A purchasing body for technical colleges buys drive parts for student-built tracked vehicles and small conveyors by yearly tender. The colleges stock brushed 12 to 24 V can motors in two frames, the 895 and the 4575, which turn too fast and too weakly to drive a wheel. They need a coaxial planetary gear reducer, sold without a motor, that fits either frame. It runs both ways without end, in dry, dusty rooms, bolted to a metal plate that draws off heat, and is never regreased. Students fit the motor with hand tools. Workshops must be able to open the reducer and buy bearings and fasteners from any dealer. The host's controller holds the motor to 0.9 N m.

Motor side: 17.5 mm boss, up to 4.7 mm high; 5 mm shaft, 4.5 mm over its flat, standing out 14 to 24 mm, with 0.3 mm end float; two M4 holes 29 mm apart or two M5 holes 30 mm apart.

Output side: plate up to 6 mm thick, with a 26 mm pilot hole and four M4 screws on a 35 mm circle; hubs 15 mm long, 10 mm bore, 8 mm over the flat.

The maker is a precision engineering firm with machining, gear cutting and grinding, and suppliers for casting, forging, pressing, moulding, powder metal, heat treatment and coating.

| Target | Value |
|---|---|
| Reduction | 13.7:1 |
| Rated torque | 4.9 N m out for 0.45 N m in |
| Peak torque | 9.8 N m |
| Shaft load | 78 N across, 10 mm from the mounting face; 34 N along |
| Steady duty | 50 W in |
| Short duty | rated torque at 6,000 rpm in, 60 s on, 300 s off |
| Output backlash | 1.2° at most |
| Shaft play | 0.1 mm radial at 12 mm from the face; 0.3 mm axial |
| Room | 50 mm tube; 45 mm between motor and mounting faces |
| Mass | 350 g at most |
| Volume | 4,000 a year |
| Works cost | €30 |

## Design

**1. What the torque and heat ask**

The rated torque needs an efficiency of 4.9 / (0.45 × 13.73) = 79%. I plan on 80%, so 50 W in leaves 10 W of heat. At 0.45 N m, 50 W is 1,060 rpm. A body of this size has about 8,800 mm² of skin. At 10 W/m²K, free air alone would need a rise of over 100 K, so the heat must leave through the host's plate. The cap that touches the plate should therefore conduct well.

A short run at 6,000 rpm takes in 283 W and loses 57 W. Over 60 s that is 3.4 kJ, or about 20 K in the metal.

**2. Two equal stages in one ring**

A single simple stage of 13.7:1 needs a ring with 12.7 times the sun's teeth. With a 17-tooth sun of module 0.7 that ring is about 150 mm across, against a 50 mm tube. Three stages would add about 9 mm to a 40 mm body, which breaks the 45 mm limit, and would cost another mesh loss.

Two equal stages give (1 + 46/17)² = 13.73. Both use the same ring teeth, sun teeth and planet teeth, so one ring broach, one hob and one planet die serve both stages.

**3. Teeth that set the body diameter**

Module 0.7 puts the ring's roots at 33.95 mm. Four M3 screws fit outside them on a 39 mm circle, and their 5.5 mm heads reach 44.5 mm, so the body is 45 mm. Module 0.8 with the same walls would make it nearly 50 mm and leave no clearance in the tube.

Sun plus ring is 63 teeth, which divides by three, so three planets sit evenly. The textbook planet has 14.5 teeth. I use 14 with a profile shift of +0.25, which closes both meshes at an 11 mm pin radius. Each tooth is thinned by 0.05 mm, to run freely within the backlash limit.

At peak, each output pin carries 9.8 / (3 × 0.011) = 297 N and each mesh half of that. Tooth load over width and module is 148 / (6 × 0.7) = 35 MPa. With a form and notch factor of about 4, the root sees about 140 MPa.

**4. Planets straight on their pins**

A drawn-cup needle bearing for a 4 mm pin is 8 mm outside. The planet's roots are at 8.4 mm, so 0.2 mm of steel would remain. The planets run directly on hardened 4 mm rollers, in grease.

Rated pressure in an output planet is 148 / (4 × 5.3) = 7.0 MPa. The pins overhang from one carrier. At peak, 297 N at 3.2 mm bends them to about 150 MPa.

The yearly need is 24,000 planets. Hobbing each one would work against the €30 aim, so they are sintered: one die with two fills, 5.4 mm wide for the input stage and 6 mm for the output.

**5. Carriers and the second sun**

The middle carrier has no bearing. Its meshes centre it, and it floats 0.5 mm axially. The second sun's own teeth, ground down at one end, are the spline that presses into it. That avoids a separate key in a 3 mm disc.

The output carrier is one piece with the shaft. A pressed joint would have to hold 9.8 N m, and stay square, over 4.3 mm. The price is turning bar of over 30 mm down to 10 mm.

**6. Holding the shaft in a short cap**

One bearing would let the shaft rock by its own play. I use two: a shielded 10 × 22 × 6 outside and a 10 × 19 × 5 inside, with a 0.8 mm shoulder between them. Their centres are 6.3 mm apart. The 78 N load acts 11 mm beyond the outer one, so they carry 214 N and 136 N, against static ratings near 1,270 N and 840 N.

The short spacing magnifies play at the shaft. Hence bearings of normal clearance, not C3, and seats with a light M6 press.

An inward push passes through an E-clip and the outer bearing to the shoulder. An outward pull passes through the shaft's collar, a shim and the inner bearing to its other side. The shim is picked from 0.05 to 0.3 mm to set the end play. At the 8 mm clip groove, peak torque gives 16 × 9,800 / (π × 8³) = 97 MPa of shear.

The shaft stands 22.5 mm from the mounting face. Its flat starts at 7.2 mm, clear of a 6 mm plate, and takes the 15 mm hub.

**7. A housing that opens with a hex key**

A crimped body would be cheap, but the colleges could not open it. Two caps clamp the ring with four M3 × 30 screws. At 1 N m each gives about 1,670 N. With friction of 0.15 at 19.5 mm radius the joint holds 19.5 N m, against 9.8 N m. One dowel per cap only sets its angle.

The caps are aluminium. In steel, the same two caps would bring the reducer to about 415 g. Die casting would need two tools at 4,000 a year, and the seats, recess and holes would still be machined, so both caps are turned from bar.

**8. One rear cap for two motors**

Both motor hole pairs fit in one cap, at 45° and 135°, between the housing screws. Counterbores keep the motor screws' heads below the planets. A 0.3 mm spring steel washer lies over them and keeps the planets off the aluminium.

The pinion's far end is set 14.8 mm from the motor face, 1.1 mm under the middle carrier. Carrier sink (0.3), setting error (0.4) and motor end float (0.3) use 1.0 mm of that. Longer motor shafts run on into the second sun's 6 mm bore.

**Making**

- Front and rear caps, aluminium 6061-T6: turned, milled and drilled. In the front cap the spigot and both bearing seats are cut in one chucking, in the rear cap the recess and the motor pilot.
- Ring gear, 42CrMo4 tube: turned, drilled, broached right through, blackened. The recesses at both ends are wider than the tooth roots.
- Output shaft, 42CrMo4: turned, then ground while still round; pin seats and flat follow.
- Middle carrier, 42CrMo4: turned, pin seats reamed, socket broached.
- Second sun and motor pinion, 16MnCr5: hobbed on an arbor, case-hardened, ground.
- Planets: sintered, hardened, bores and faces ground.
- Wear washer: stamped from hard strip.
- Bought: two bearings, six rollers as pins, E-clip, shim, two dowels, four housing screws and one M3 × 3 set screw.

There are no cables or hoses.

**Assembly and service**

1. Press a dowel and both bearings into the front cap.
2. Press three pins into the output carrier, lay the shim on the collar, push the shaft through and snap in the clip.
3. Stand the unit shaft down, seat the ring and drop in the output planets.
4. Press pins and second sun into the middle carrier, then lower it into mesh.
5. Add the input planets, 3 g of lithium grease and the washer.
6. Fit the rear cap with its dowel and tighten the screws crosswise, with threadlocker.
7. Pack the pinion loose. The user takes off the rear cap, pushes the motor shaft fully in, fixes the pinion on it with retaining compound and set screw, screws the cap to the motor from inside and closes the reducer.

**Check against the brief**

- Reduction: met, 13.73:1.
- Rated torque: to be tested; it rests on 80% efficiency.
- Peak torque: to be tested. The housing joint holds, at 19.5 N m. The planets' roots and the shaft's clip groove, with its notch, must still be checked against their materials' strength; the pressed pin seats, tooth flanks and pinion fixing need proof. A stalled motor can overload the second stage if the host's limit fails, so the buyer must be asked about a fuse.
- Shaft load: met, at 214 N and 136 N on the bearings and 34 N through the shoulder.
- Steady duty: to be tested; it depends on the host's plate.
- Short duty: to be tested. The input planets reach 2.7 MPa × 1.1 m/s = 3.0 MPa m/s and the output planets 7.0 × 0.3 = 2.1, both above the 1.8 I allow for steady running. Unless a higher limit is proven for short runs, the planets must be longer; 5 mm of room is left.
- Backlash: estimated 0.9°, to be tested.
- Shaft play: radial missed at worst. The bearings' largest normal play gives 0.07 mm, and slack of 0.009 mm on an h6 shaft and 0.005 mm in the M6 seats makes it 0.14. The shaft must be ground tighter under the bearings, such as to k5, but stay h6 under the hub; radial and axial play are then to be tested.
- Room: met, 45 mm diameter and 40 mm between faces.
- Mass: met by estimate, 300 g.
- Motor, plate and hub fits: met, if the pinion is set with the motor shaft pushed in and the 26 mm boss gets a minus tolerance, which is still to be drawn. Set with the shaft drawn out, it could touch a 4.7 mm boss.
- Fitting with hand tools: to be tried. Setting the pinion within 0.4 mm needs a gauge, which isn't in the model yet.
- Running both ways: met; the teeth are symmetric and nothing stops the shaft.
- Repair: met, with standard bearings and fasteners, but the housing screws are reached only with the reducer off the host's plate.
- No regreasing: to be tested. The joints have no gaskets and the shaft only the outer bearing's metal shields, which suits dry rooms and not water. Dust can pass the shields' gap; if it gets in, a 6900-2RS must replace the 6900-ZZ.
- Volume and cost: not costed; part prices must be gathered before release. The shared planet die, hob and broach, and caps without casting tools, serve both.

Two more points stay open. The ring has only 0.9 mm between tooth roots and screw holes; its stress at peak must be worked out, and the body widened if that is too high. The user must open a greased gearbox to fit the motor, and the buyer must be asked whether that will do.

design.py (build123d, millimetres) builds the pieces and their assembly, and ends with product, the parts list, where each made piece names the folder of its shop programs. Its other words: bodies: what moves as one, the first standing still; joins: how the copies of a body hold; joints: a tree, each at 0 in the pose drawn; couples: gears, screws, belts and cables; order: each copy with the way it comes from, and how far; show: about six seconds of the product at work; hosted: borne by the machine named in part_of; planet: wheels on a carrier; part_of: the larger machine; carries: the load of its use; yearly: how many are made in a year; spec: the ratings, loads, sizes and flows of such a product; tools: tool points with their payload; tolerances: datums, sizes and fits that matter, by piece.

FILE: design.py
"""Coaxial planetary reducer, 45 mm, 13.7:1, for brushed motors of the and 4575 frames.

Two equal spur stages run in one fixed ring gear. The motor face is z = 0 and the output shaft points up.
"""
import math

from build123d import *


# Housing
BODY_D = 45
REAR_H = 13.5
RING_H = 18
FRONT_H = 8.5
RIM_CHAMFER = 0.4
SEAM_CHAMFER = 0.2
LEAD_IN = 0.3  # at the mouths of seats and the ends of spigots
SMALL_LEAD_IN = 0.2  # where the wall is thin or the seat short
SPIGOT_PLAY = 0.04  # comes off both spigots
RECESS_D = 34.1  # H8 in the ring's front end
SPIGOT_D = RECESS_D - SPIGOT_PLAY
FRONT_SPIGOT_H = 1.5
FRONT_RECESS_H = FRONT_SPIGOT_H + 0.2
REAR_RECESS_D, REAR_RECESS_H = 41, 3.6  # H8 in the rear cap
REAR_SPIGOT_D = REAR_RECESS_D - SPIGOT_PLAY  # on the ring, whose teeth run on through it
REAR_SPIGOT_H = REAR_RECESS_H - 0.1
SCALLOP_D = 4.2  # in the wall of the rear recess, at each screw and the dowel
WASHER_SEAT_D, WASHER_SEAT_H = 34.1, 0.4  # in the end of the rear spigot

# Housing screws, ISO 4762 M3, at 1 N m with threadlocker: the joints carry the torque by friction, and the dowels only clock the caps
SCREWS = 4
SCREW_CIRCLE = 39
SCREW_D, SCREW_PITCH = 3, 0.5
SCREW_L = 30
SCREW_HEAD_D, SCREW_KEY = 5.5, 2.5
KNURL_RIBS, KNURL_DEPTH = 30, 0.1
CAP_HOLE_D = 3.4
RING_HOLE_D = 3.3
SCREW_THREAD_H, SCREW_DRILL_H = 6, 7.5  # below the floor of the rear recess
POCKET_W, POCKET_H = 6.2, 4.8
POCKET_CIRCLE = 32  # touched by the pockets' inner ends
DOWEL_D, DOWEL_L, DOWEL_LEAD = 3, 8, 0.5  # ISO 8734
DOWEL_ANGLE = 22.5  # on the screws' circle, one opposite the other
DOWEL_IN_CAP = 4.5
DOWEL_SEAT_D, DOWEL_SEAT_H = 2.98, 5  # reamed in the caps
DOWEL_DRILL_D, DOWEL_DRILL_H = 2.8, 6
DOWEL_SLIP_D = 3.2  # drilled in both ends of the ring, as the spigots centre it
DRILL_POINT = 140

# Output face: 26 mm pilot, four M4 on PCD 35
BOSS_D, BOSS_H = 26, 2
MOUNTS = 4
MOUNT_CIRCLE, MOUNT_ANGLE = 35, 45
MOUNT_D, MOUNT_PITCH = 4, 0.7
MOUNT_THREAD_H, MOUNT_DRILL_H = 6, 7.1
THREAD_CHAMFER = 0.1

# Motor face: 17.5 mm pilot of the 895 and 4575 cans, two M4 at 29 and two M5 at 30.
# The rear cap comes off and is screwed to the motor from inside, with the motor's own M4 x 8 or M5 x 8 and spring washers.
MOTOR_BOSS_D = 17.5  # up to 4.7 high
PILOT_D = MOTOR_BOSS_D + 0.05  # E8
MOTOR_HOLES = [(29, 45, 4.5, 8), (30, 135, 5.5, 10)]  # spacing, angle, hole, counterbore
MOTOR_WALL = 3.2  # under the counterbores
MOTOR_SHAFT_D, MOTOR_SHAFT_FLAT = 5, 4.5  # the motor's D-shaft, which may stand 14 to 24 from its face

# Bearings
SHAFT_D = 10  # ground to h6, a push fit in both bearings
OUTER_D, OUTER_W = 22, 6  # 6900-ZZ
INNER_D, INNER_W = 19, 5  # 6800
OUTER_BEARING = OUTER_D, OUTER_W, 3.2, 9  # with the size and number of its balls
INNER_BEARING = INNER_D, INNER_W, 2.4, 11  # likewise
BEARING_CORNER = 0.25
SEAT_PRESS = 0.01  # both seats have the ISO 286 fit M6, a light press that takes up part of the bearings' normal (CN) play
SEAT_BAND = [-0.007, 0.006]  # M6, from the size as drawn
SHIELD_D, SHIELD_BORE, SHIELD_T = 19.8, 13.9, 0.2
SHIELD_SUNK, SHIELD_SEAT = 0.2, 0.9  # its face and its seat, below the rings' faces
SHIELD_RIM, SHIELD_GROOVE = 0.5, 0.8
SHIELD_SLITS, SHIELD_SLIT_W, SHIELD_SLIT_ANGLE = 6, 0.3, 45  # let its rim be crimped
SHOULDER_D, SHOULDER_H = 17.5, 0.8  # between the bearings

# Output shaft, in one piece with the output carrier
SHAFT_OUT = 22.5  # above the mounting face
SHAFT_CHAMFER = 0.4
FLAT_L, FLAT_ACROSS = 15.3, 8
FLAT_ANGLE = -45  # the way the flat faces
COLLAR_D, COLLAR_H = 12.5, 0.5
RELIEF_D, RELIEF_W = 9.6, 1  # run-out for the grinding wheel
CENTRE_D, CENTRE_ANGLE, CENTRE_DRILL_D, CENTRE_DRILL_H = 3.35, 60, 1.6, 3.4  # centre hole DIN 332 A 1.6, in the carrier
CLIP_D, CLIP_T, GROOVE_D, GROOVE_W = 16, 1, 8, 1.1  # E-clip GB 896 size 8 and its groove
CLIP_RECESS_D, CLIP_MOUTH, CLIP_PRONG = 11.8, 7.5, 3.6
CLIP_RECESS_END, CLIP_TIP = 115, 38  # degrees from the mouth
CLIP_ANGLE = 20  # the way its mouth faces
END_PLAY = 0.05  # over the clip
SHIM_D, SHIM_T = 13, 0.1  # picked from 0.05 to 0.3 to set the end play

# Gears: each stage gives 1 + 46 / 17 = 3.706
MODULE, PRESSURE_ANGLE = 0.7, 20
SUN_TEETH, PLANET_TEETH, RING_TEETH = 17, 14, 46
PLANET_SHIFT = 0.25  # closes both meshes, as the planets are half a tooth short
THINNING = 0.05  # off every tooth; the output has 0.9 degrees of backlash
ROOT_FILLET, RING_FILLET = 0.25, 0.15
RING_BORE = 31.2  # tips shortened to clear the planets' roots
RING_PILOT_D = RING_BORE - 0.2  # guides the broach
TOOTH_CHAMFER = 0.4  # on inner teeth: leads the planets into the ring, and the spline into its socket
PLANETS, ORBIT_R = 3, 11
INPUT_PLANET_W, OUTPUT_PLANET_W = 5.4, 6  # ground
PLANET_BORE = 4.04  # ground; runs in grease on its pin
PLANET_LAND = 0.15  # at the foot of the bore's chamfers, so that the punches have no feather edge
PIN_D, INPUT_PIN_L, OUTPUT_PIN_L, PIN_CORNER = 4, 8, 10, 0.3  # hardened and ground rollers
PIN_SEAT_D, PIN_SEAT_BAND = PIN_D - 0.015, [0, 0.006]  # reamed, and the rollers are sorted to 0.002: 0.007 to 0.015 tight
PIN_DRILL_D, PIN_LEDGE = 3.6, 0.3  # the reamer stops short, and the pin is pressed down to the ledge that it leaves
CARRIER_D, MIDDLE_CARRIER_H, OUTPUT_CARRIER_H = 30, 3, 4.3
SUN_BORE = 6  # takes the hobbing arbor, and clears the end of a long motor shaft
SPLINE_D = 12.3  # the second sun's teeth, ground down behind a shoulder
SPLINE_RELIEF_D, SPLINE_RELIEF_W = 12, 0.6  # run-out for the grinding wheel
SPLINE_PRESS = 0.02  # over the tips, which centre it, and on each tooth's thickness
SPLINE_SUNK = 0.1  # its end stays inside the carrier
SOCKET_D, SOCKET_BORE, SOCKET_FILLET = SPLINE_D - SPLINE_PRESS, 11, 0.05  # broached, and clear of the spline's roots
SOCKET_PILOT_D = SOCKET_BORE - 0.2  # guides the broach
PINION_W = 9.5  # toothed all along, so that it meshes either way round
PINION_BORE = MOTOR_SHAFT_D + 0.03  # ground; slides on with retaining compound
SET_SCREW_D, SET_SCREW_PITCH, SET_SCREW_L = 3, 0.5, 3  # ISO 4026, at 0.6 N m on the motor shaft's flat
SET_SCREW_AT = 3  # from the pinion's motor end, below the planets
WASHER_D, WASHER_BORE, WASHER_T = WASHER_SEAT_D - 0.2, 14, 0.3  # lets the pinion through and holds the grease back
PLAY, INPUT_PLAY = 0.2, 0.15  # on each side of the output and the input planets; the middle carrier floats 0.5 in all
PINION_GAP = 1.1  # under the middle carrier, which can sink 0.3; the rest is for 0.4 of setting error and 0.3 of the motor's end float

STAGE_RATIO = 1 + RING_TEETH / SUN_TEETH
PLANET_RATIO = -RING_TEETH / PLANET_TEETH  # turns of a planet on its pin for one turn of its carrier
SUN_TIP_D = MODULE * (SUN_TEETH + 2)
SUN_W = OUTPUT_PLANET_W + PLAY  # its end meets the output carrier before the planets can be pinched
SPLINE_L = MIDDLE_CARRIER_H - SPLINE_SUNK
SET_SCREW_R = MOTOR_SHAFT_FLAT - MOTOR_SHAFT_D / 2 + SET_SCREW_L  # with its tip on the flat, it ends below the roots
OUTER_SEAT_D, INNER_SEAT_D = OUTER_D - SEAT_PRESS, INNER_D - SEAT_PRESS

# Heights above the motor face
WASHER_Z = REAR_H - REAR_RECESS_H
RING_Z = REAR_H
FRONT_Z = RING_Z + RING_H
FACE_Z = FRONT_Z + FRONT_H
CLIP_Z = FACE_Z + BOSS_H
OUTER_BEARING_Z = CLIP_Z - OUTER_W
INNER_BEARING_Z = OUTER_BEARING_Z - SHOULDER_H - INNER_W
SHIM_Z = INNER_BEARING_Z - SHIM_T
COLLAR_Z = SHIM_Z - COLLAR_H
OUTPUT_CARRIER_Z = COLLAR_Z - OUTPUT_CARRIER_H
OUTPUT_PLANET_Z = OUTPUT_CARRIER_Z - PLAY - OUTPUT_PLANET_W
SUN_Z = OUTPUT_PLANET_Z - PLAY
MIDDLE_CARRIER_Z = SUN_Z - MIDDLE_CARRIER_H
INPUT_PLANET_Z = MIDDLE_CARRIER_Z - INPUT_PLAY - INPUT_PLANET_W
PINION_Z = MIDDLE_CARRIER_Z - PINION_GAP - PINION_W  # the buyer sets its far end 14.8 from the motor's face

# Along the shaft, from the underside of its collar
GROOVE_AT = CLIP_Z + CLIP_T + END_PLAY - GROOVE_W - COLLAR_Z
SHAFT_TOP = FACE_Z + SHAFT_OUT - COLLAR_Z

ON_FLOOR = (Align.CENTER, Align.CENTER, Align.MIN)
HANGING = (Align.CENTER, Align.CENTER, Align.MAX)


def polar(radius, angle):
    return radius * math.cos(math.radians(angle)), radius * math.sin(math.radians(angle))


def circle_of(diameter, count, first=0):
    return [polar(diameter / 2, first + 360 * k / count) for k in range(count)]


SCREW_PLACES = circle_of(SCREW_CIRCLE, SCREWS)
MOUNT_PLACES = circle_of(MOUNT_CIRCLE, MOUNTS, MOUNT_ANGLE)
PIN_PLACES = circle_of(2 * ORBIT_R, PLANETS)
FRONT_DOWEL, REAR_DOWEL = circle_of(SCREW_CIRCLE, 2, DOWEL_ANGLE)


def rims(part, diameter, *heights):
    """The circular edges of that diameter at those heights."""
    return [e for e in part.edges().filter_by(GeomType.CIRCLE) if abs(2 * e.radius - diameter) < 1e-4 and any(abs(e.arc_center.Z - z) < 1e-4 for z in heights)]


def point_length(diameter):
    return diameter / 2 / math.tan(math.radians(DRILL_POINT / 2))


def blind_hole(diameter, depth, drill_d, drill_depth, mouth):
    """What a blind hole takes away below z = 0: the drill with its point, the tap or reamer, and the chamfer."""
    with BuildPart() as hole:
        Cylinder(drill_d / 2, drill_depth, align=HANGING)
        with Locations((0, 0, -drill_depth)):
            Cone(0, drill_d / 2, point_length(drill_d), align=HANGING)
        Cylinder(diameter / 2, depth, align=HANGING)
        with Locations((0, 0, -mouth)):
            Cone(diameter / 2, diameter / 2 + mouth, mouth, align=ON_FLOOR)
    return hole.part


def involute_outline(teeth, inner_r, outer_r, shift, thinning, fillet_r, internal=False):
    """Spur teeth with filleted roots and the first tooth on +x; for an internal gear, its opening with a gap on +x."""
    alpha = math.radians(PRESSURE_ANGLE)
    base_r = MODULE * teeth / 2 * math.cos(alpha)
    half_at_base = (math.pi / 2 + 2 * shift * math.tan(alpha) - thinning / MODULE) / teeth + math.tan(alpha) - alpha
    first, last = (math.sqrt(max(r / base_r, 1) ** 2 - 1) for r in (inner_r, outer_r))
    rolls = [math.sqrt(first**2 + (last**2 - first**2) * (k / 5) ** 1.5) for k in range(6)]
    flank = [(base_r * math.hypot(1, t), math.degrees(half_at_base - t + math.atan(t))) for t in rolls]
    foot, head, pitch = flank[0][1], flank[-1][1], 360 / teeth
    with BuildLine() as period:  # one pitch, with both corners of a root inside it
        for at, side in ((0, 1), (0 if internal else pitch, -1)):
            Spline([polar(r, at + side * half) for r, half in flank])
            if inner_r < base_r:
                Line(polar(inner_r, at + side * foot), polar(base_r, at + side * foot))
        ThreePointArc([polar(outer_r, a) for a in (-head, 0, head)])
        ThreePointArc([polar(inner_r, a) for a in (foot, pitch / 2, pitch - foot)])
        root_r = outer_r if internal else inner_r
        fillet([v for v in period.vertices() if abs(math.hypot(v.X, v.Y) - root_r) < 1e-4], fillet_r)
    with BuildSketch() as outline:
        make_face([edge.rotate(Axis.Z, k * pitch) for k in range(teeth) for edge in period.edges()])
    return outline.sketch


def gear_outline(teeth, shift=0):
    return involute_outline(teeth, MODULE * (teeth / 2 + shift - 1.25), MODULE * (teeth / 2 + shift + 1), shift, THINNING, ROOT_FILLET)


def ring_opening():
    return involute_outline(RING_TEETH, RING_BORE / 2, MODULE * (RING_TEETH / 2 + 1.25), 0, -THINNING, RING_FILLET, internal=True)


def spline_socket():
    return involute_outline(SUN_TEETH, SOCKET_BORE / 2, SOCKET_D / 2, 0, THINNING + SPLINE_PRESS, SOCKET_FILLET, internal=True)


def make_front_cap():
    """Origin in the joint face."""
    top = FRONT_H + BOSS_H
    with BuildPart() as cap:
        Cylinder(BODY_D / 2, FRONT_H, align=ON_FLOOR)
        Cylinder(BOSS_D / 2, top, align=ON_FLOOR)
        Cylinder(SPIGOT_D / 2, FRONT_SPIGOT_H, align=HANGING)
        with Locations((0, 0, top)):
            CounterBoreHole(SHOULDER_D / 2, OUTER_SEAT_D / 2, OUTER_W)  # seat of the 6900
        with Locations((0, 0, top - OUTER_W - SHOULDER_H)):
            Cylinder(INNER_SEAT_D / 2, top, align=HANGING, mode=Mode.SUBTRACT)  # seat of the 6800
        chamfer(rims(cap, BODY_D, FRONT_H) + rims(cap, BOSS_D, top), RIM_CHAMFER)
        chamfer(rims(cap, BODY_D, 0), SEAM_CHAMFER)
        chamfer(rims(cap, OUTER_SEAT_D, top) + rims(cap, INNER_SEAT_D, -FRONT_SPIGOT_H) + rims(cap, SPIGOT_D, -FRONT_SPIGOT_H), LEAD_IN)
        with BuildSketch(Plane.XY.offset(FRONT_H)):  # screw pockets, open at the rim
            with PolarLocations(BODY_D / 2, SCREWS):
                SlotOverall(BODY_D - POCKET_CIRCLE, POCKET_W)
        extrude(amount=-POCKET_H, mode=Mode.SUBTRACT)
        with Locations(*SCREW_PLACES):
            Hole(CAP_HOLE_D / 2)
        mount = blind_hole(MOUNT_D, MOUNT_THREAD_H, MOUNT_D - MOUNT_PITCH, MOUNT_DRILL_H, THREAD_CHAMFER)
        with Locations(*[(x, y, FRONT_H) for x, y in MOUNT_PLACES]):
            add(mount, mode=Mode.SUBTRACT)
        seat = blind_hole(DOWEL_SEAT_D, DOWEL_SEAT_H, DOWEL_DRILL_D, DOWEL_DRILL_H, LEAD_IN)
        with Locations(FRONT_DOWEL):
            add(seat, rotation=(180, 0, 0), mode=Mode.SUBTRACT)
    return cap.part


def make_ring_gear():
    """Origin in the rear joint face."""
    opening, end = ring_opening(), -REAR_SPIGOT_H
    with BuildPart() as ring:
        Cylinder(BODY_D / 2, RING_H, align=ON_FLOOR)
        Cylinder(REAR_SPIGOT_D / 2, REAR_SPIGOT_H, align=HANGING)
        with Locations((0, 0, RING_H)):
            CounterBoreHole(RING_PILOT_D / 2, RECESS_D / 2, FRONT_RECESS_H)
        with Locations((0, 0, end)):
            Cylinder(WASHER_SEAT_D / 2, WASHER_SEAT_H, align=ON_FLOOR, mode=Mode.SUBTRACT)
        chamfer(rims(ring, BODY_D, 0, RING_H), SEAM_CHAMFER)
        chamfer(rims(ring, RECESS_D, RING_H) + rims(ring, REAR_SPIGOT_D, end), LEAD_IN)
        chamfer(rims(ring, RING_PILOT_D, end + WASHER_SEAT_H), TOOTH_CHAMFER)
        with Locations(*SCREW_PLACES):
            Hole(RING_HOLE_D / 2)  # open to the side along the spigot
        chamfer(rims(ring, RING_HOLE_D, RING_H), SMALL_LEAD_IN)
        with Locations(Location((*FRONT_DOWEL, RING_H)), Location((*REAR_DOWEL, end), (180, 0, 0))):
            CounterSinkHole(DOWEL_SLIP_D / 2, DOWEL_SLIP_D / 2 + SMALL_LEAD_IN, DOWEL_SEAT_H, 90)
        extrude(opening, amount=RING_H, both=True, mode=Mode.SUBTRACT)  # one set of teeth for both stages
    return ring.part


def make_rear_cap():
    """Origin in the motor face."""
    floor = REAR_H - REAR_RECESS_H
    with BuildPart() as cap:
        Cylinder(BODY_D / 2, REAR_H, align=ON_FLOOR)
        with Locations((0, 0, REAR_H)):
            CounterBoreHole(PILOT_D / 2, REAR_RECESS_D / 2, REAR_RECESS_H)  # centres the motor's boss on the ring's spigot
        chamfer(rims(cap, BODY_D, 0) + rims(cap, PILOT_D, 0), RIM_CHAMFER)
        chamfer(rims(cap, BODY_D, REAR_H), SEAM_CHAMFER)
        chamfer(rims(cap, REAR_RECESS_D, REAR_H) + rims(cap, PILOT_D, floor), LEAD_IN)
        for spacing, angle, hole_d, counterbore_d in MOTOR_HOLES:
            with Locations(*[(x, y, floor) for x, y in circle_of(spacing, 2, angle)]):
                CounterBoreHole(hole_d / 2, counterbore_d / 2, floor - MOTOR_WALL)
        with Locations(*[(x, y, floor) for x, y in (*SCREW_PLACES, REAR_DOWEL)]):
            Cylinder(SCALLOP_D / 2, REAR_RECESS_H, align=ON_FLOOR, mode=Mode.SUBTRACT)
        thread = blind_hole(SCREW_D, SCREW_THREAD_H, SCREW_D - SCREW_PITCH, SCREW_DRILL_H, THREAD_CHAMFER)
        with Locations(*[(x, y, floor) for x, y in SCREW_PLACES]):
            add(thread, mode=Mode.SUBTRACT)
        seat = blind_hole(DOWEL_SEAT_D, DOWEL_SEAT_H, DOWEL_DRILL_D, DOWEL_DRILL_H, LEAD_IN)
        with Locations((*REAR_DOWEL, floor)):
            add(seat, mode=Mode.SUBTRACT)
    return cap.part


def carrier(height):
    """A disc with three pin seats, hanging from z = 0; the pins stand out below."""
    with BuildPart() as disc:
        Cylinder(CARRIER_D / 2, height, align=HANGING)
        chamfer(rims(disc, CARRIER_D, 0, -height), LEAD_IN)
        with Locations(*[Location((x, y, -height), (180, 0, 0)) for x, y in PIN_PLACES]):
            CounterBoreHole(PIN_DRILL_D / 2, PIN_SEAT_D / 2, height - PIN_LEDGE)
        chamfer(rims(disc, PIN_SEAT_D, -height), SMALL_LEAD_IN)
    return disc.part


def make_output_shaft():
    """Origin under the collar; the flat faces +x."""
    disc = carrier(OUTPUT_CARRIER_H)
    with BuildPart() as shaft:
        Cylinder(SHAFT_D / 2, SHAFT_TOP, align=ON_FLOOR)
        chamfer(rims(shaft, SHAFT_D, SHAFT_TOP), SHAFT_CHAMFER)
        Cylinder(COLLAR_D / 2, COLLAR_H, align=ON_FLOOR)  # bears on the inner bearing's inner ring
        with BuildSketch(Plane.XZ):
            with Locations((GROOVE_D / 2, GROOVE_AT)):
                Rectangle(SHAFT_D, GROOVE_W, align=Align.MIN)
            with Locations((RELIEF_D / 2, COLLAR_H)):
                Rectangle(SHAFT_D, RELIEF_W, align=Align.MIN)
        revolve(axis=Axis.Z, mode=Mode.SUBTRACT)
        with Locations((FLAT_ACROSS - SHAFT_D / 2, 0, SHAFT_TOP)):
            Box(SHAFT_D, SHAFT_D, FLAT_L, align=(Align.MIN, Align.CENTER, Align.MAX), mode=Mode.SUBTRACT)
        add(disc)  # the output carrier
        with Locations(Location((0, 0, -OUTPUT_CARRIER_H), (180, 0, 0))):
            CounterSinkHole(CENTRE_DRILL_D / 2, CENTRE_D / 2, CENTRE_DRILL_H, CENTRE_ANGLE)
    return shaft.part


def make_middle_carrier():
    """Origin in the face that the second sun's shoulder is pressed down to."""
    disc, socket = carrier(MIDDLE_CARRIER_H), spline_socket()
    with BuildPart() as middle:
        add(disc)
        Hole(SOCKET_PILOT_D / 2)
        chamfer(rims(middle, SOCKET_PILOT_D, 0), TOOTH_CHAMFER)
        extrude(socket, amount=MIDDLE_CARRIER_H, both=True, mode=Mode.SUBTRACT)
    return middle.part


def sun(width, bore):
    """Teeth on a bored blank whose ends are chamfered, so that they slide into mesh."""
    outline = gear_outline(SUN_TEETH)
    with BuildPart() as gear:
        extrude(outline, amount=width)
        with BuildSketch(Plane.XZ):
            for end, inward in ((0, 1), (width, -1)):
                Polygon((SUN_TIP_D / 2 - LEAD_IN, end), (SUN_TIP_D / 2 + LEAD_IN, end), (SUN_TIP_D / 2 + LEAD_IN, end + inward * 2 * LEAD_IN), align=None)
        revolve(axis=Axis.Z, mode=Mode.SUBTRACT)
        Hole(bore / 2)
        chamfer(rims(gear, bore, 0, width), LEAD_IN)
    return gear.part


def make_second_sun():
    """Origin in the end of the spline."""
    gear = sun(SPLINE_L + SUN_W, SUN_BORE)
    with BuildPart() as second:
        add(gear)
        with BuildSketch(Plane.XZ):
            Polygon((SPLINE_D / 2 - LEAD_IN, 0), (SUN_TIP_D, 0), (SUN_TIP_D, SPLINE_L), (SPLINE_D / 2, SPLINE_L), (SPLINE_D / 2, LEAD_IN), align=None)
            with Locations((SPLINE_RELIEF_D / 2, SPLINE_L - SPLINE_RELIEF_W)):
                Rectangle(SPLINE_D / 2, SPLINE_RELIEF_W, align=Align.MIN)
        revolve(axis=Axis.Z, mode=Mode.SUBTRACT)
    return second.part


def make_motor_pinion():
    """Origin in the motor end; the set screw's thread points to +x."""
    gear = sun(PINION_W, PINION_BORE)
    with BuildPart() as pinion:
        add(gear)
        with BuildSketch(Plane.YZ):
            with Locations((0, SET_SCREW_AT)):
                Circle(SET_SCREW_D / 2)
        extrude(amount=SUN_TIP_D, mode=Mode.SUBTRACT)
    return pinion.part


def planet(width, bore=PLANET_BORE, lead_in=SMALL_LEAD_IN):
    outline, land_r = gear_outline(PLANET_TEETH, PLANET_SHIFT), PLANET_BORE / 2 + PLANET_LAND
    with BuildPart() as gear:
        extrude(outline, amount=width)
        Hole(bore / 2)
        for face in (Location(), Location((0, 0, width), (180, 0, 0))):  # lead-ins, which also hold grease
            with Locations(face):
                Cone(land_r + lead_in, land_r, lead_in, align=ON_FLOOR, mode=Mode.SUBTRACT)
    return gear.part


def make_input_planet():
    return planet(INPUT_PLANET_W)


def make_output_planet():
    return planet(OUTPUT_PLANET_W)


def flat_ring(outside, bore, thickness):
    with BuildPart() as ring:
        Cylinder(outside / 2, thickness, align=ON_FLOOR)
        Hole(bore / 2)
    return ring.part


def make_wear_washer():  # keeps the input planets off the aluminium
    return flat_ring(WASHER_D, WASHER_BORE, WASHER_T)


# Bought parts


def make_shim():
    return flat_ring(SHIM_D, SHAFT_D + 0.06, SHIM_T)


def roller(length):
    with BuildPart() as pin:
        Cylinder(PIN_D / 2, length, align=HANGING)
        fillet(rims(pin, PIN_D, 0, -length), PIN_CORNER)
    return pin.part


def make_input_pin():
    return roller(INPUT_PIN_L)


def make_output_pin():
    return roller(OUTPUT_PIN_L)


def make_dowel():
    with BuildPart() as dowel:
        with BuildSketch(Plane.XZ):
            Polygon((0, 0), (DOWEL_D / 2 - DOWEL_LEAD * math.tan(math.radians(15)), 0), (DOWEL_D / 2, DOWEL_LEAD), (DOWEL_D / 2, DOWEL_L), (0, DOWEL_L), align=None)
        revolve(axis=Axis.Z)
        fillet(rims(dowel, DOWEL_D, DOWEL_L), PIN_CORNER)
    return dowel.part


def make_housing_screw():
    with BuildPart() as screw:
        Cylinder(SCREW_HEAD_D / 2, SCREW_D, align=ON_FLOOR)
        Cylinder(SCREW_D / 2, SCREW_L, align=HANGING)
        fillet(rims(screw, SCREW_HEAD_D, SCREW_D), 0.15 * SCREW_D)
        chamfer(rims(screw, SCREW_D, -SCREW_L), 0.12 * SCREW_D)
        with BuildSketch(Plane.XY.offset(SCREW_D)):
            RegularPolygon(SCREW_KEY / 2, 6, major_radius=False)
        extrude(amount=-0.55 * SCREW_D, mode=Mode.SUBTRACT)
        with BuildSketch(Plane.XY.offset(0.15 * SCREW_D)):  # straight knurl
            with PolarLocations(SCREW_HEAD_D / 2, KNURL_RIBS):
                Polygon((-KNURL_DEPTH, 0), (KNURL_DEPTH, -3 * KNURL_DEPTH), (KNURL_DEPTH, 3 * KNURL_DEPTH), align=None)
        extrude(amount=0.65 * SCREW_D, mode=Mode.SUBTRACT)
    return screw.part


def make_set_screw():
    with BuildPart() as screw:
        Cylinder(SET_SCREW_D / 2, SET_SCREW_L, align=HANGING)
        chamfer(rims(screw, SET_SCREW_D, -SET_SCREW_L), 0.12 * SET_SCREW_D)
        with BuildSketch():
            RegularPolygon(SET_SCREW_D / 4, 6, major_radius=False)
        extrude(amount=-0.4 * SET_SCREW_D, mode=Mode.SUBTRACT)
    return screw.part


def make_e_clip():
    """Three prongs on the groove's floor; the mouth faces +x."""
    lip = math.sqrt(GROOVE_D**2 - CLIP_MOUTH**2) / 2
    with BuildSketch() as recess:  # between two prongs, so that it can spring
        Polygon((0, CLIP_PRONG / 2), polar(CLIP_D, CLIP_RECESS_END), (-CLIP_D, CLIP_PRONG / 2), align=None)
        Circle(CLIP_RECESS_D / 2, mode=Mode.INTERSECT)
        fillet([v for v in recess.vertices() if v.X < -lip / 2], CLIP_T / 2)
        mirror(about=Plane.XZ)
    with BuildPart() as clip:
        with BuildSketch() as flat:
            Circle(CLIP_D / 2)
            Circle(GROOVE_D / 2, mode=Mode.SUBTRACT)
            add(recess.sketch, mode=Mode.SUBTRACT)
            Polygon((lip, -CLIP_MOUTH / 2), polar(CLIP_D, -CLIP_TIP), polar(CLIP_D, CLIP_TIP), (lip, CLIP_MOUTH / 2), align=None, mode=Mode.SUBTRACT)
            fillet(flat.vertices().sort_by(Axis.X)[-2:], CLIP_T / 2)
        extrude(amount=CLIP_T)
    return clip.part


def bearing_ring(bearing, outer, shielded=False):
    """The outer or inner ring of a deep-groove ball bearing, standing on z = 0."""
    diameter, width, ball, _ = bearing
    pitch_r = (diameter + SHAFT_D) / 4
    seat_r, land_r = (diameter / 2, pitch_r + 0.35 * ball) if outer else (SHAFT_D / 2, pitch_r - 0.35 * ball)
    with BuildPart() as ring:
        with BuildSketch(Plane.XZ) as section:
            with Locations(((seat_r + land_r) / 2, width / 2)):
                Rectangle(abs(seat_r - land_r), width)
            chamfer([v for v in section.vertices() if abs(v.X - seat_r) < 1e-4], BEARING_CORNER)
            with Locations((pitch_r, width / 2)):
                Circle(0.51 * ball, mode=Mode.SUBTRACT)
            if shielded:
                with Locations((0, 0), (0, width)):
                    Rectangle(SHIELD_D, 2 * SHIELD_SEAT, mode=Mode.SUBTRACT)
        revolve(axis=Axis.Z)
    return ring.part


def ball_set(bearing):
    diameter, width, ball, count = bearing
    pitch_r = (diameter + SHAFT_D) / 4
    with BuildPart() as balls:
        with BuildSketch(Plane.XZ):  # the cage
            with Locations((pitch_r, width / 2)):
                Rectangle(0.4 * ball, 0.2 * ball)
        revolve(axis=Axis.Z)
        with Locations(*[(x, y, width / 2) for x, y in circle_of(2 * pitch_r, count)]):
            Sphere(ball / 2)
    return balls.part


def make_outer_bearing_outer_ring():
    return bearing_ring(OUTER_BEARING, True, shielded=True)


def make_outer_bearing_inner_ring():
    return bearing_ring(OUTER_BEARING, False)


def make_outer_bearing_balls():
    return ball_set(OUTER_BEARING)


def make_outer_bearing_shield():
    """A pressed cover with a rolled rim; the bearing's face is z = 0."""
    rim, face, floor = SHIELD_D / 2, -SHIELD_SUNK, -SHIELD_SEAT
    groove, crown = rim - SHIELD_RIM, rim - SHIELD_RIM - SHIELD_GROOVE
    with BuildPart() as shield:
        with BuildSketch(Plane.XZ) as section:
            Polygon((rim, floor), (rim, face), (groove, face), (groove, floor + SHIELD_T), (groove - SHIELD_GROOVE / 2, floor + SHIELD_T), (crown, face), (SHIELD_BORE / 2, face),
                    (SHIELD_BORE / 2, face - SHIELD_T), (crown - SHIELD_T / 2, face - SHIELD_T), (groove - SHIELD_GROOVE / 2 - SHIELD_T / 2, floor), align=None)
            chamfer([v for v in section.vertices() if abs(v.Y - face) < 1e-4 and v.X > groove - 1e-4], SHIELD_T / 2)
        revolve(axis=Axis.Z)
        with BuildSketch():
            with PolarLocations(rim, SHIELD_SLITS, SHIELD_SLIT_ANGLE):
                Rectangle(2 * SHIELD_RIM + SHIELD_GROOVE / 2, SHIELD_SLIT_W)
        extrude(amount=floor + SHIELD_T / 2, mode=Mode.SUBTRACT)
    return shield.part


def make_inner_bearing_outer_ring():
    return bearing_ring(INNER_BEARING, True)


def make_inner_bearing_inner_ring():
    return bearing_ring(INNER_BEARING, False)


def make_inner_bearing_balls():
    return ball_set(INNER_BEARING)


# The train in mesh: a carrier's angle sets its planets and its sun.
def sun_angle(carrier_angle):
    return 180 + carrier_angle * STAGE_RATIO


def orbit(carrier_angle):
    return [carrier_angle + 360 * k / PLANETS for k in range(PLANETS)]


def planet_places(carrier_angle, z):
    return [Location((*polar(ORBIT_R, a), z), a * (1 + PLANET_RATIO)) for a in orbit(carrier_angle)]


MIDDLE_ANGLE = sun_angle(FLAT_ANGLE)
PINION_ANGLE = sun_angle(MIDDLE_ANGLE)

if __name__ == "__main__":
    input_planet, output_planet, input_pin, output_pin = make_input_planet(), make_output_planet(), make_input_pin(), make_output_pin()
    housing_screw, dowel, shield = make_housing_screw(), make_dowel(), make_outer_bearing_shield()
    assembly = Compound(children=[
        Location((0, 0, FRONT_Z)) * make_front_cap(),  # Front cap-1
        Location((0, 0, RING_Z)) * make_ring_gear(),  # Ring gear-1
        Location((0, 0, 0)) * make_rear_cap(),  # Rear cap-1
        *[Location((x, y, FACE_Z - POCKET_H)) * housing_screw for x, y in SCREW_PLACES],  # Housing screw
        Location((*FRONT_DOWEL, FRONT_Z + DOWEL_IN_CAP), (180, 0, 0)) * dowel,  # Dowel-1
        Location((*REAR_DOWEL, WASHER_Z - DOWEL_IN_CAP)) * dowel,  # Dowel-2
        Location((0, 0, WASHER_Z)) * make_wear_washer(),  # Wear washer-1
        Location((0, 0, OUTER_BEARING_Z)) * make_outer_bearing_outer_ring(),  # Outer bearing outer ring-1
        Location((0, 0, OUTER_BEARING_Z)) * make_outer_bearing_inner_ring(),  # Outer bearing inner ring-1
        Location((0, 0, OUTER_BEARING_Z)) * make_outer_bearing_balls(),  # Outer bearing balls-1
        Location((0, 0, OUTER_BEARING_Z + OUTER_W)) * shield,  # Outer bearing shield-1
        Location((0, 0, OUTER_BEARING_Z), (180, 0, 0)) * shield,  # Outer bearing shield-2
        Location((0, 0, INNER_BEARING_Z)) * make_inner_bearing_outer_ring(),  # Inner bearing outer ring-1
        Location((0, 0, INNER_BEARING_Z)) * make_inner_bearing_inner_ring(),  # Inner bearing inner ring-1
        Location((0, 0, INNER_BEARING_Z)) * make_inner_bearing_balls(),  # Inner bearing balls-1
        Location((0, 0, COLLAR_Z), FLAT_ANGLE) * make_output_shaft(),  # Output shaft-1
        Location((0, 0, SHIM_Z)) * make_shim(),  # Shim-1
        Location((0, 0, CLIP_Z), CLIP_ANGLE) * make_e_clip(),  # E-clip-1
        *[Location((*polar(ORBIT_R, a), COLLAR_Z - PIN_LEDGE)) * output_pin for a in orbit(FLAT_ANGLE)],  # Output pin
        *[place * output_planet for place in planet_places(FLAT_ANGLE, OUTPUT_PLANET_Z)],  # Output planet
        Location((0, 0, SUN_Z - SPLINE_L), MIDDLE_ANGLE) * make_second_sun(),  # Second sun-1
        Location((0, 0, SUN_Z), MIDDLE_ANGLE) * make_middle_carrier(),  # Middle carrier-1
        *[Location((*polar(ORBIT_R, a), SUN_Z - PIN_LEDGE)) * input_pin for a in orbit(MIDDLE_ANGLE)],  # Input pin
        *[place * input_planet for place in planet_places(MIDDLE_ANGLE, INPUT_PLANET_Z)],  # Input planet
        Location((0, 0, PINION_Z), PINION_ANGLE) * make_motor_pinion(),  # Motor pinion-1
        Location((0, 0, PINION_Z), PINION_ANGLE) * Location((SET_SCREW_R, 0, SET_SCREW_AT), (0, 90, 0)) * make_set_screw(),  # Set screw-1
    ])


def copies(name, count):
    return [f"{name}-{k + 1}" for k in range(count)]


def planet_joints(name, carrier_body, carrier_angle, z):
    return [{"name": f"{name} {k + 1}", "type": "hinge", "on": carrier_body, "moves": f"{name} {k + 1}", "at": [*polar(ORBIT_R, a), z], "axis": UP} for k, a in enumerate(orbit(carrier_angle))]


def pin_seat_fits(carrier_height):
    return [{"at": [x, y, -carrier_height / 2], "size": PIN_SEAT_BAND} for x, y in PIN_PLACES]


UP, DOWN = [0, 0, 1], [0, 0, -1]
RATED_NM, PEAK_NM, RADIAL_N, AXIAL_N = 4.9, 9.8, 78, 34
INPUT_NM = 0.45  # gives the rated torque at 80% efficiency
INPUT_PEAK_NM = 0.9  # gives the peak torque; the host's current limit holds a stalled motor to it
STEADY_W = 50  # in, without a break, as the housing sheds about 10 W: the rated torque up to 1060 rpm
SHORT_RPM, SHORT_SECONDS, REST_SECONDS = 6000, 60, 300  # the rated torque at the motor's full speed, in short runs
BEARING_6900 = {"bought": "ball bearing 6900-ZZ CN, 10 x 22 x 6", "material": "bearing steel", "finish": "ground steel"}
BEARING_6800 = {"bought": "ball bearing 6800 CN, 10 x 19 x 5", "material": "bearing steel", "finish": "ground steel"}
OUTER_BEARING_PARTS = ["Outer bearing outer ring-1", "Outer bearing inner ring-1", "Outer bearing balls-1", *copies("Outer bearing shield", 2)]
INNER_BEARING_PARTS = ["Inner bearing outer ring-1", "Inner bearing inner ring-1", "Inner bearing balls-1"]

# Sold without a motor: no drive, cable or board. The train is filled with 3 g of lithium grease, grade 2.
product = {
    "name": "Planetary gear reducer, 45 mm, 13.7:1",
    "yearly": 4000,
    "part_of": "895 or 4575 DC gear motor",
    "pieces": {
        "Front cap": {"folder": "front_cap", "material": "aluminium 6061-T6", "finish": "aluminium"},
        "Ring gear": {"folder": "ring_gear", "material": "alloy steel 42CrMo4", "finish": "blackened steel"},
        "Rear cap": {"folder": "rear_cap", "material": "aluminium 6061-T6", "finish": "aluminium"},
        "Output shaft": {"folder": "output_shaft", "material": "alloy steel 42CrMo4", "finish": "steel"},
        "Middle carrier": {"folder": "middle_carrier", "material": "alloy steel 42CrMo4", "finish": "steel"},
        "Second sun": {"folder": "second_sun", "material": "case-hardening steel 16MnCr5", "finish": "steel"},
        "Motor pinion": {"folder": "motor_pinion", "material": "case-hardening steel 16MnCr5", "finish": "steel"},
        "Input planet": {"folder": "input_planet", "material": "sintered steel", "finish": "steel"},
        "Output planet": {"folder": "output_planet", "material": "sintered steel", "finish": "steel"},
        "Wear washer": {"folder": "wear_washer", "material": "spring steel", "finish": "steel"},
        "Housing screw": {"bought": f"ISO4762 M{SCREW_D}x{SCREW_L}", "finish": "stainless steel"},
        "Set screw": {"bought": f"ISO4026 M{SET_SCREW_D}x{SET_SCREW_L}", "finish": "blackened steel"},
        "Dowel": {"bought": "hardened dowel pin 3 m6 x 8, steel, ISO 8734", "material": "hardened steel, 60 HRC", "finish": "ground steel", "grams": 0.44},
        "Input pin": {"bought": f"cylindrical roller {PIN_D} x {INPUT_PIN_L}, DIN 5402", "material": "hardened bearing steel, 60 HRC", "finish": "ground steel", "grams": 0.78},
        "Output pin": {"bought": f"cylindrical roller {PIN_D} x {OUTPUT_PIN_L}, DIN 5402", "material": "hardened bearing steel, 60 HRC", "finish": "ground steel", "grams": 0.98},
        "E-clip": {"bought": "E-clip 8 x 16 x 1, GB 896", "material": "spring steel", "finish": "steel", "grams": 0.7},
        "Shim": {"bought": "shim washer 10 x 13 x 0.1, steel", "material": "steel strip, cold rolled", "finish": "steel", "grams": 0.04},
        "Outer bearing outer ring": {**BEARING_6900, "grams": 4.4},
        "Outer bearing inner ring": {**BEARING_6900, "grams": 3.0},
        "Outer bearing balls": {**BEARING_6900, "grams": 1.3},
        "Outer bearing shield": {**BEARING_6900, "material": "steel sheet, brass-coloured", "finish": "brass", "grams": 0.3},
        "Inner bearing outer ring": {**BEARING_6800, "grams": 2.9},
        "Inner bearing inner ring": {**BEARING_6800, "grams": 1.8},
        "Inner bearing balls": {**BEARING_6800, "grams": 0.7},
    },
    "bodies": {
        "housing": ["Front cap-1", "Ring gear-1", "Rear cap-1"],
        "output": ["Output shaft-1", *copies("Output pin", PLANETS), "Shim-1", "E-clip-1", "Outer bearing inner ring-1", "Inner bearing inner ring-1"],
        "middle carrier": ["Middle carrier-1", "Second sun-1", *copies("Input pin", PLANETS)],
        "input": ["Motor pinion-1", "Set screw-1"],
        **{f"input planet {k + 1}": [name] for k, name in enumerate(copies("Input planet", PLANETS))},
        **{f"output planet {k + 1}": [name] for k, name in enumerate(copies("Output planet", PLANETS))},
    },
    "joins": [
        ["Outer bearing outer ring-1", "Front cap-1", "press"],
        ["Inner bearing outer ring-1", "Front cap-1", "press"],
        ["Dowel-1", "Front cap-1", "press"],
        ["Dowel-2", "Rear cap-1", "press"],
        ["Second sun-1", "Middle carrier-1", "press"],
        ["E-clip-1", "Output shaft-1", "snap"],
        *[[pin, "Output shaft-1", "press"] for pin in copies("Output pin", PLANETS)],
        *[[pin, "Middle carrier-1", "press"] for pin in copies("Input pin", PLANETS)],
    ],
    "tolerances": {
        "Front cap": {"features": [{"at": [0, 0, z - FRONT_Z], "size": SEAT_BAND} for z in (OUTER_BEARING_Z + OUTER_W / 2, INNER_BEARING_Z + INNER_W / 2)]},
        "Output shaft": {"features": pin_seat_fits(OUTPUT_CARRIER_H)},
        "Middle carrier": {"features": pin_seat_fits(MIDDLE_CARRIER_H)},
    },
    "joints": [
        {"name": "input", "type": "hinge", "on": "housing", "moves": "input", "at": [0, 0, PINION_Z + PINION_W / 2], "axis": UP, "hosted": True},  # runs in the motor's bearings
        {"name": "middle carrier", "type": "hinge", "on": "housing", "moves": "middle carrier", "at": [0, 0, SUN_Z], "axis": UP},  # has no bearing, and floats on its meshes
        {"name": "output", "type": "hinge", "on": "housing", "moves": "output", "at": [0, 0, OUTER_BEARING_Z], "axis": UP},
        *planet_joints("input planet", "middle carrier", MIDDLE_ANGLE, INPUT_PLANET_Z + INPUT_PLANET_W / 2),
        *planet_joints("output planet", "output", FLAT_ANGLE, OUTPUT_PLANET_Z + OUTPUT_PLANET_W / 2),
    ],
    "couples": [
        {"follows": "middle carrier", "drive": "input", "ratio": 1 / STAGE_RATIO, "between": ["Input planet-1", "Motor pinion-1"], "planet": True},
        *[{"follows": f"input planet {k + 1}", "drive": "middle carrier", "ratio": PLANET_RATIO, "between": [name, "Ring gear-1"], "planet": True} for k, name in enumerate(copies("Input planet", PLANETS))],
        {"follows": "output", "drive": "middle carrier", "ratio": 1 / STAGE_RATIO, "between": ["Output planet-1", "Second sun-1"], "planet": True},
        *[{"follows": f"output planet {k + 1}", "drive": "output", "ratio": PLANET_RATIO, "between": [name, "Ring gear-1"], "planet": True} for k, name in enumerate(copies("Output planet", PLANETS))],
    ],
    "order": [
        {"put": ["Front cap-1"]},
        {"put": ["Dowel-1"], "from": DOWN, "travel": 12},
        {"put": OUTER_BEARING_PARTS, "from": UP, "travel": 12},
        {"put": INNER_BEARING_PARTS, "from": DOWN, "travel": 12},
        {"group": "output", "steps": [
            {"put": ["Output shaft-1"]},
            {"put": copies("Output pin", PLANETS), "from": DOWN, "travel": 10},
            {"put": ["Shim-1"], "from": UP, "travel": 35}]},
        {"put": ["@output"], "from": DOWN, "travel": 40},
        {"put": ["E-clip-1"], "from": [*polar(-1, CLIP_ANGLE), 0], "travel": 30},
        {"put": ["Ring gear-1"], "from": DOWN, "travel": 25},
        {"put": copies("Output planet", PLANETS), "from": DOWN, "travel": 20},
        {"group": "middle", "steps": [
            {"put": ["Middle carrier-1"]},
            {"put": copies("Input pin", PLANETS), "from": DOWN, "travel": 10},
            {"put": ["Second sun-1"], "from": UP, "travel": 10}]},
        {"put": ["@middle"], "from": DOWN, "travel": 20},
        {"put": copies("Input planet", PLANETS), "from": DOWN, "travel": 12},
        {"put": ["Wear washer-1"], "from": DOWN, "travel": 10},
        {"group": "rear", "steps": [
            {"put": ["Rear cap-1"]},
            {"put": ["Dowel-2"], "from": UP, "travel": 10}]},
        {"put": ["@rear"], "from": DOWN, "travel": 15},
        {"put": copies("Housing screw", SCREWS), "from": UP, "travel": 40},
        {"group": "pinion", "steps": [
            {"put": ["Motor pinion-1"]},
            {"put": ["Set screw-1"], "from": [*polar(1, PINION_ANGLE), 0], "travel": 8}]},
        {"put": ["@pinion"], "from": DOWN, "travel": 25},  # is packed loose, and goes in on the buyer's motor
    ],
    "show": [
        {"move": {"input": 360 * STAGE_RATIO**2}, "seconds": 4, "steady": True},
        {"move": {"input": 180 * STAGE_RATIO**2}, "seconds": 2, "steady": True},
    ],
    "tools": [{"on": "Output shaft-1", "at": [0, 0, FACE_Z + 10], "payload_kg": 3.5}],  # the rated thrust
    "carries": [{"on": ["Output shaft-1"], "newtons": AXIAL_N}],
    "spec": {
        "size": [BODY_D, BODY_D, FACE_Z + SHAFT_OUT],
        "grams": 300,
        "mates": [["Front cap-1", f"PCD {MOUNT_CIRCLE}"]],
        "work": [{"drive": "input", "by": "motor", "out": "output", "travel": 360 / STAGE_RATIO**2, "newtons": 1000 * RATED_NM, "rated": 1000 * INPUT_NM}],
        "duty": {"steady_input_watts": STEADY_W, "short_run_rpm": SHORT_RPM, "short_run_seconds": SHORT_SECONDS, "rest_seconds": REST_SECONDS, "most_input_newton_metres": INPUT_PEAK_NM},
        "loads": [
            {"joint": "output", "newton_metres": PEAK_NM},
            {"on": "Output shaft-1", "newtons": RADIAL_N, "way": [1, 0, 0], "at": [0, 0, FACE_Z + 10]},
            {"on": "Output shaft-1", "newtons": AXIAL_N, "way": DOWN, "at": [0, 0, FACE_Z + SHAFT_OUT]},
        ],
    },
}
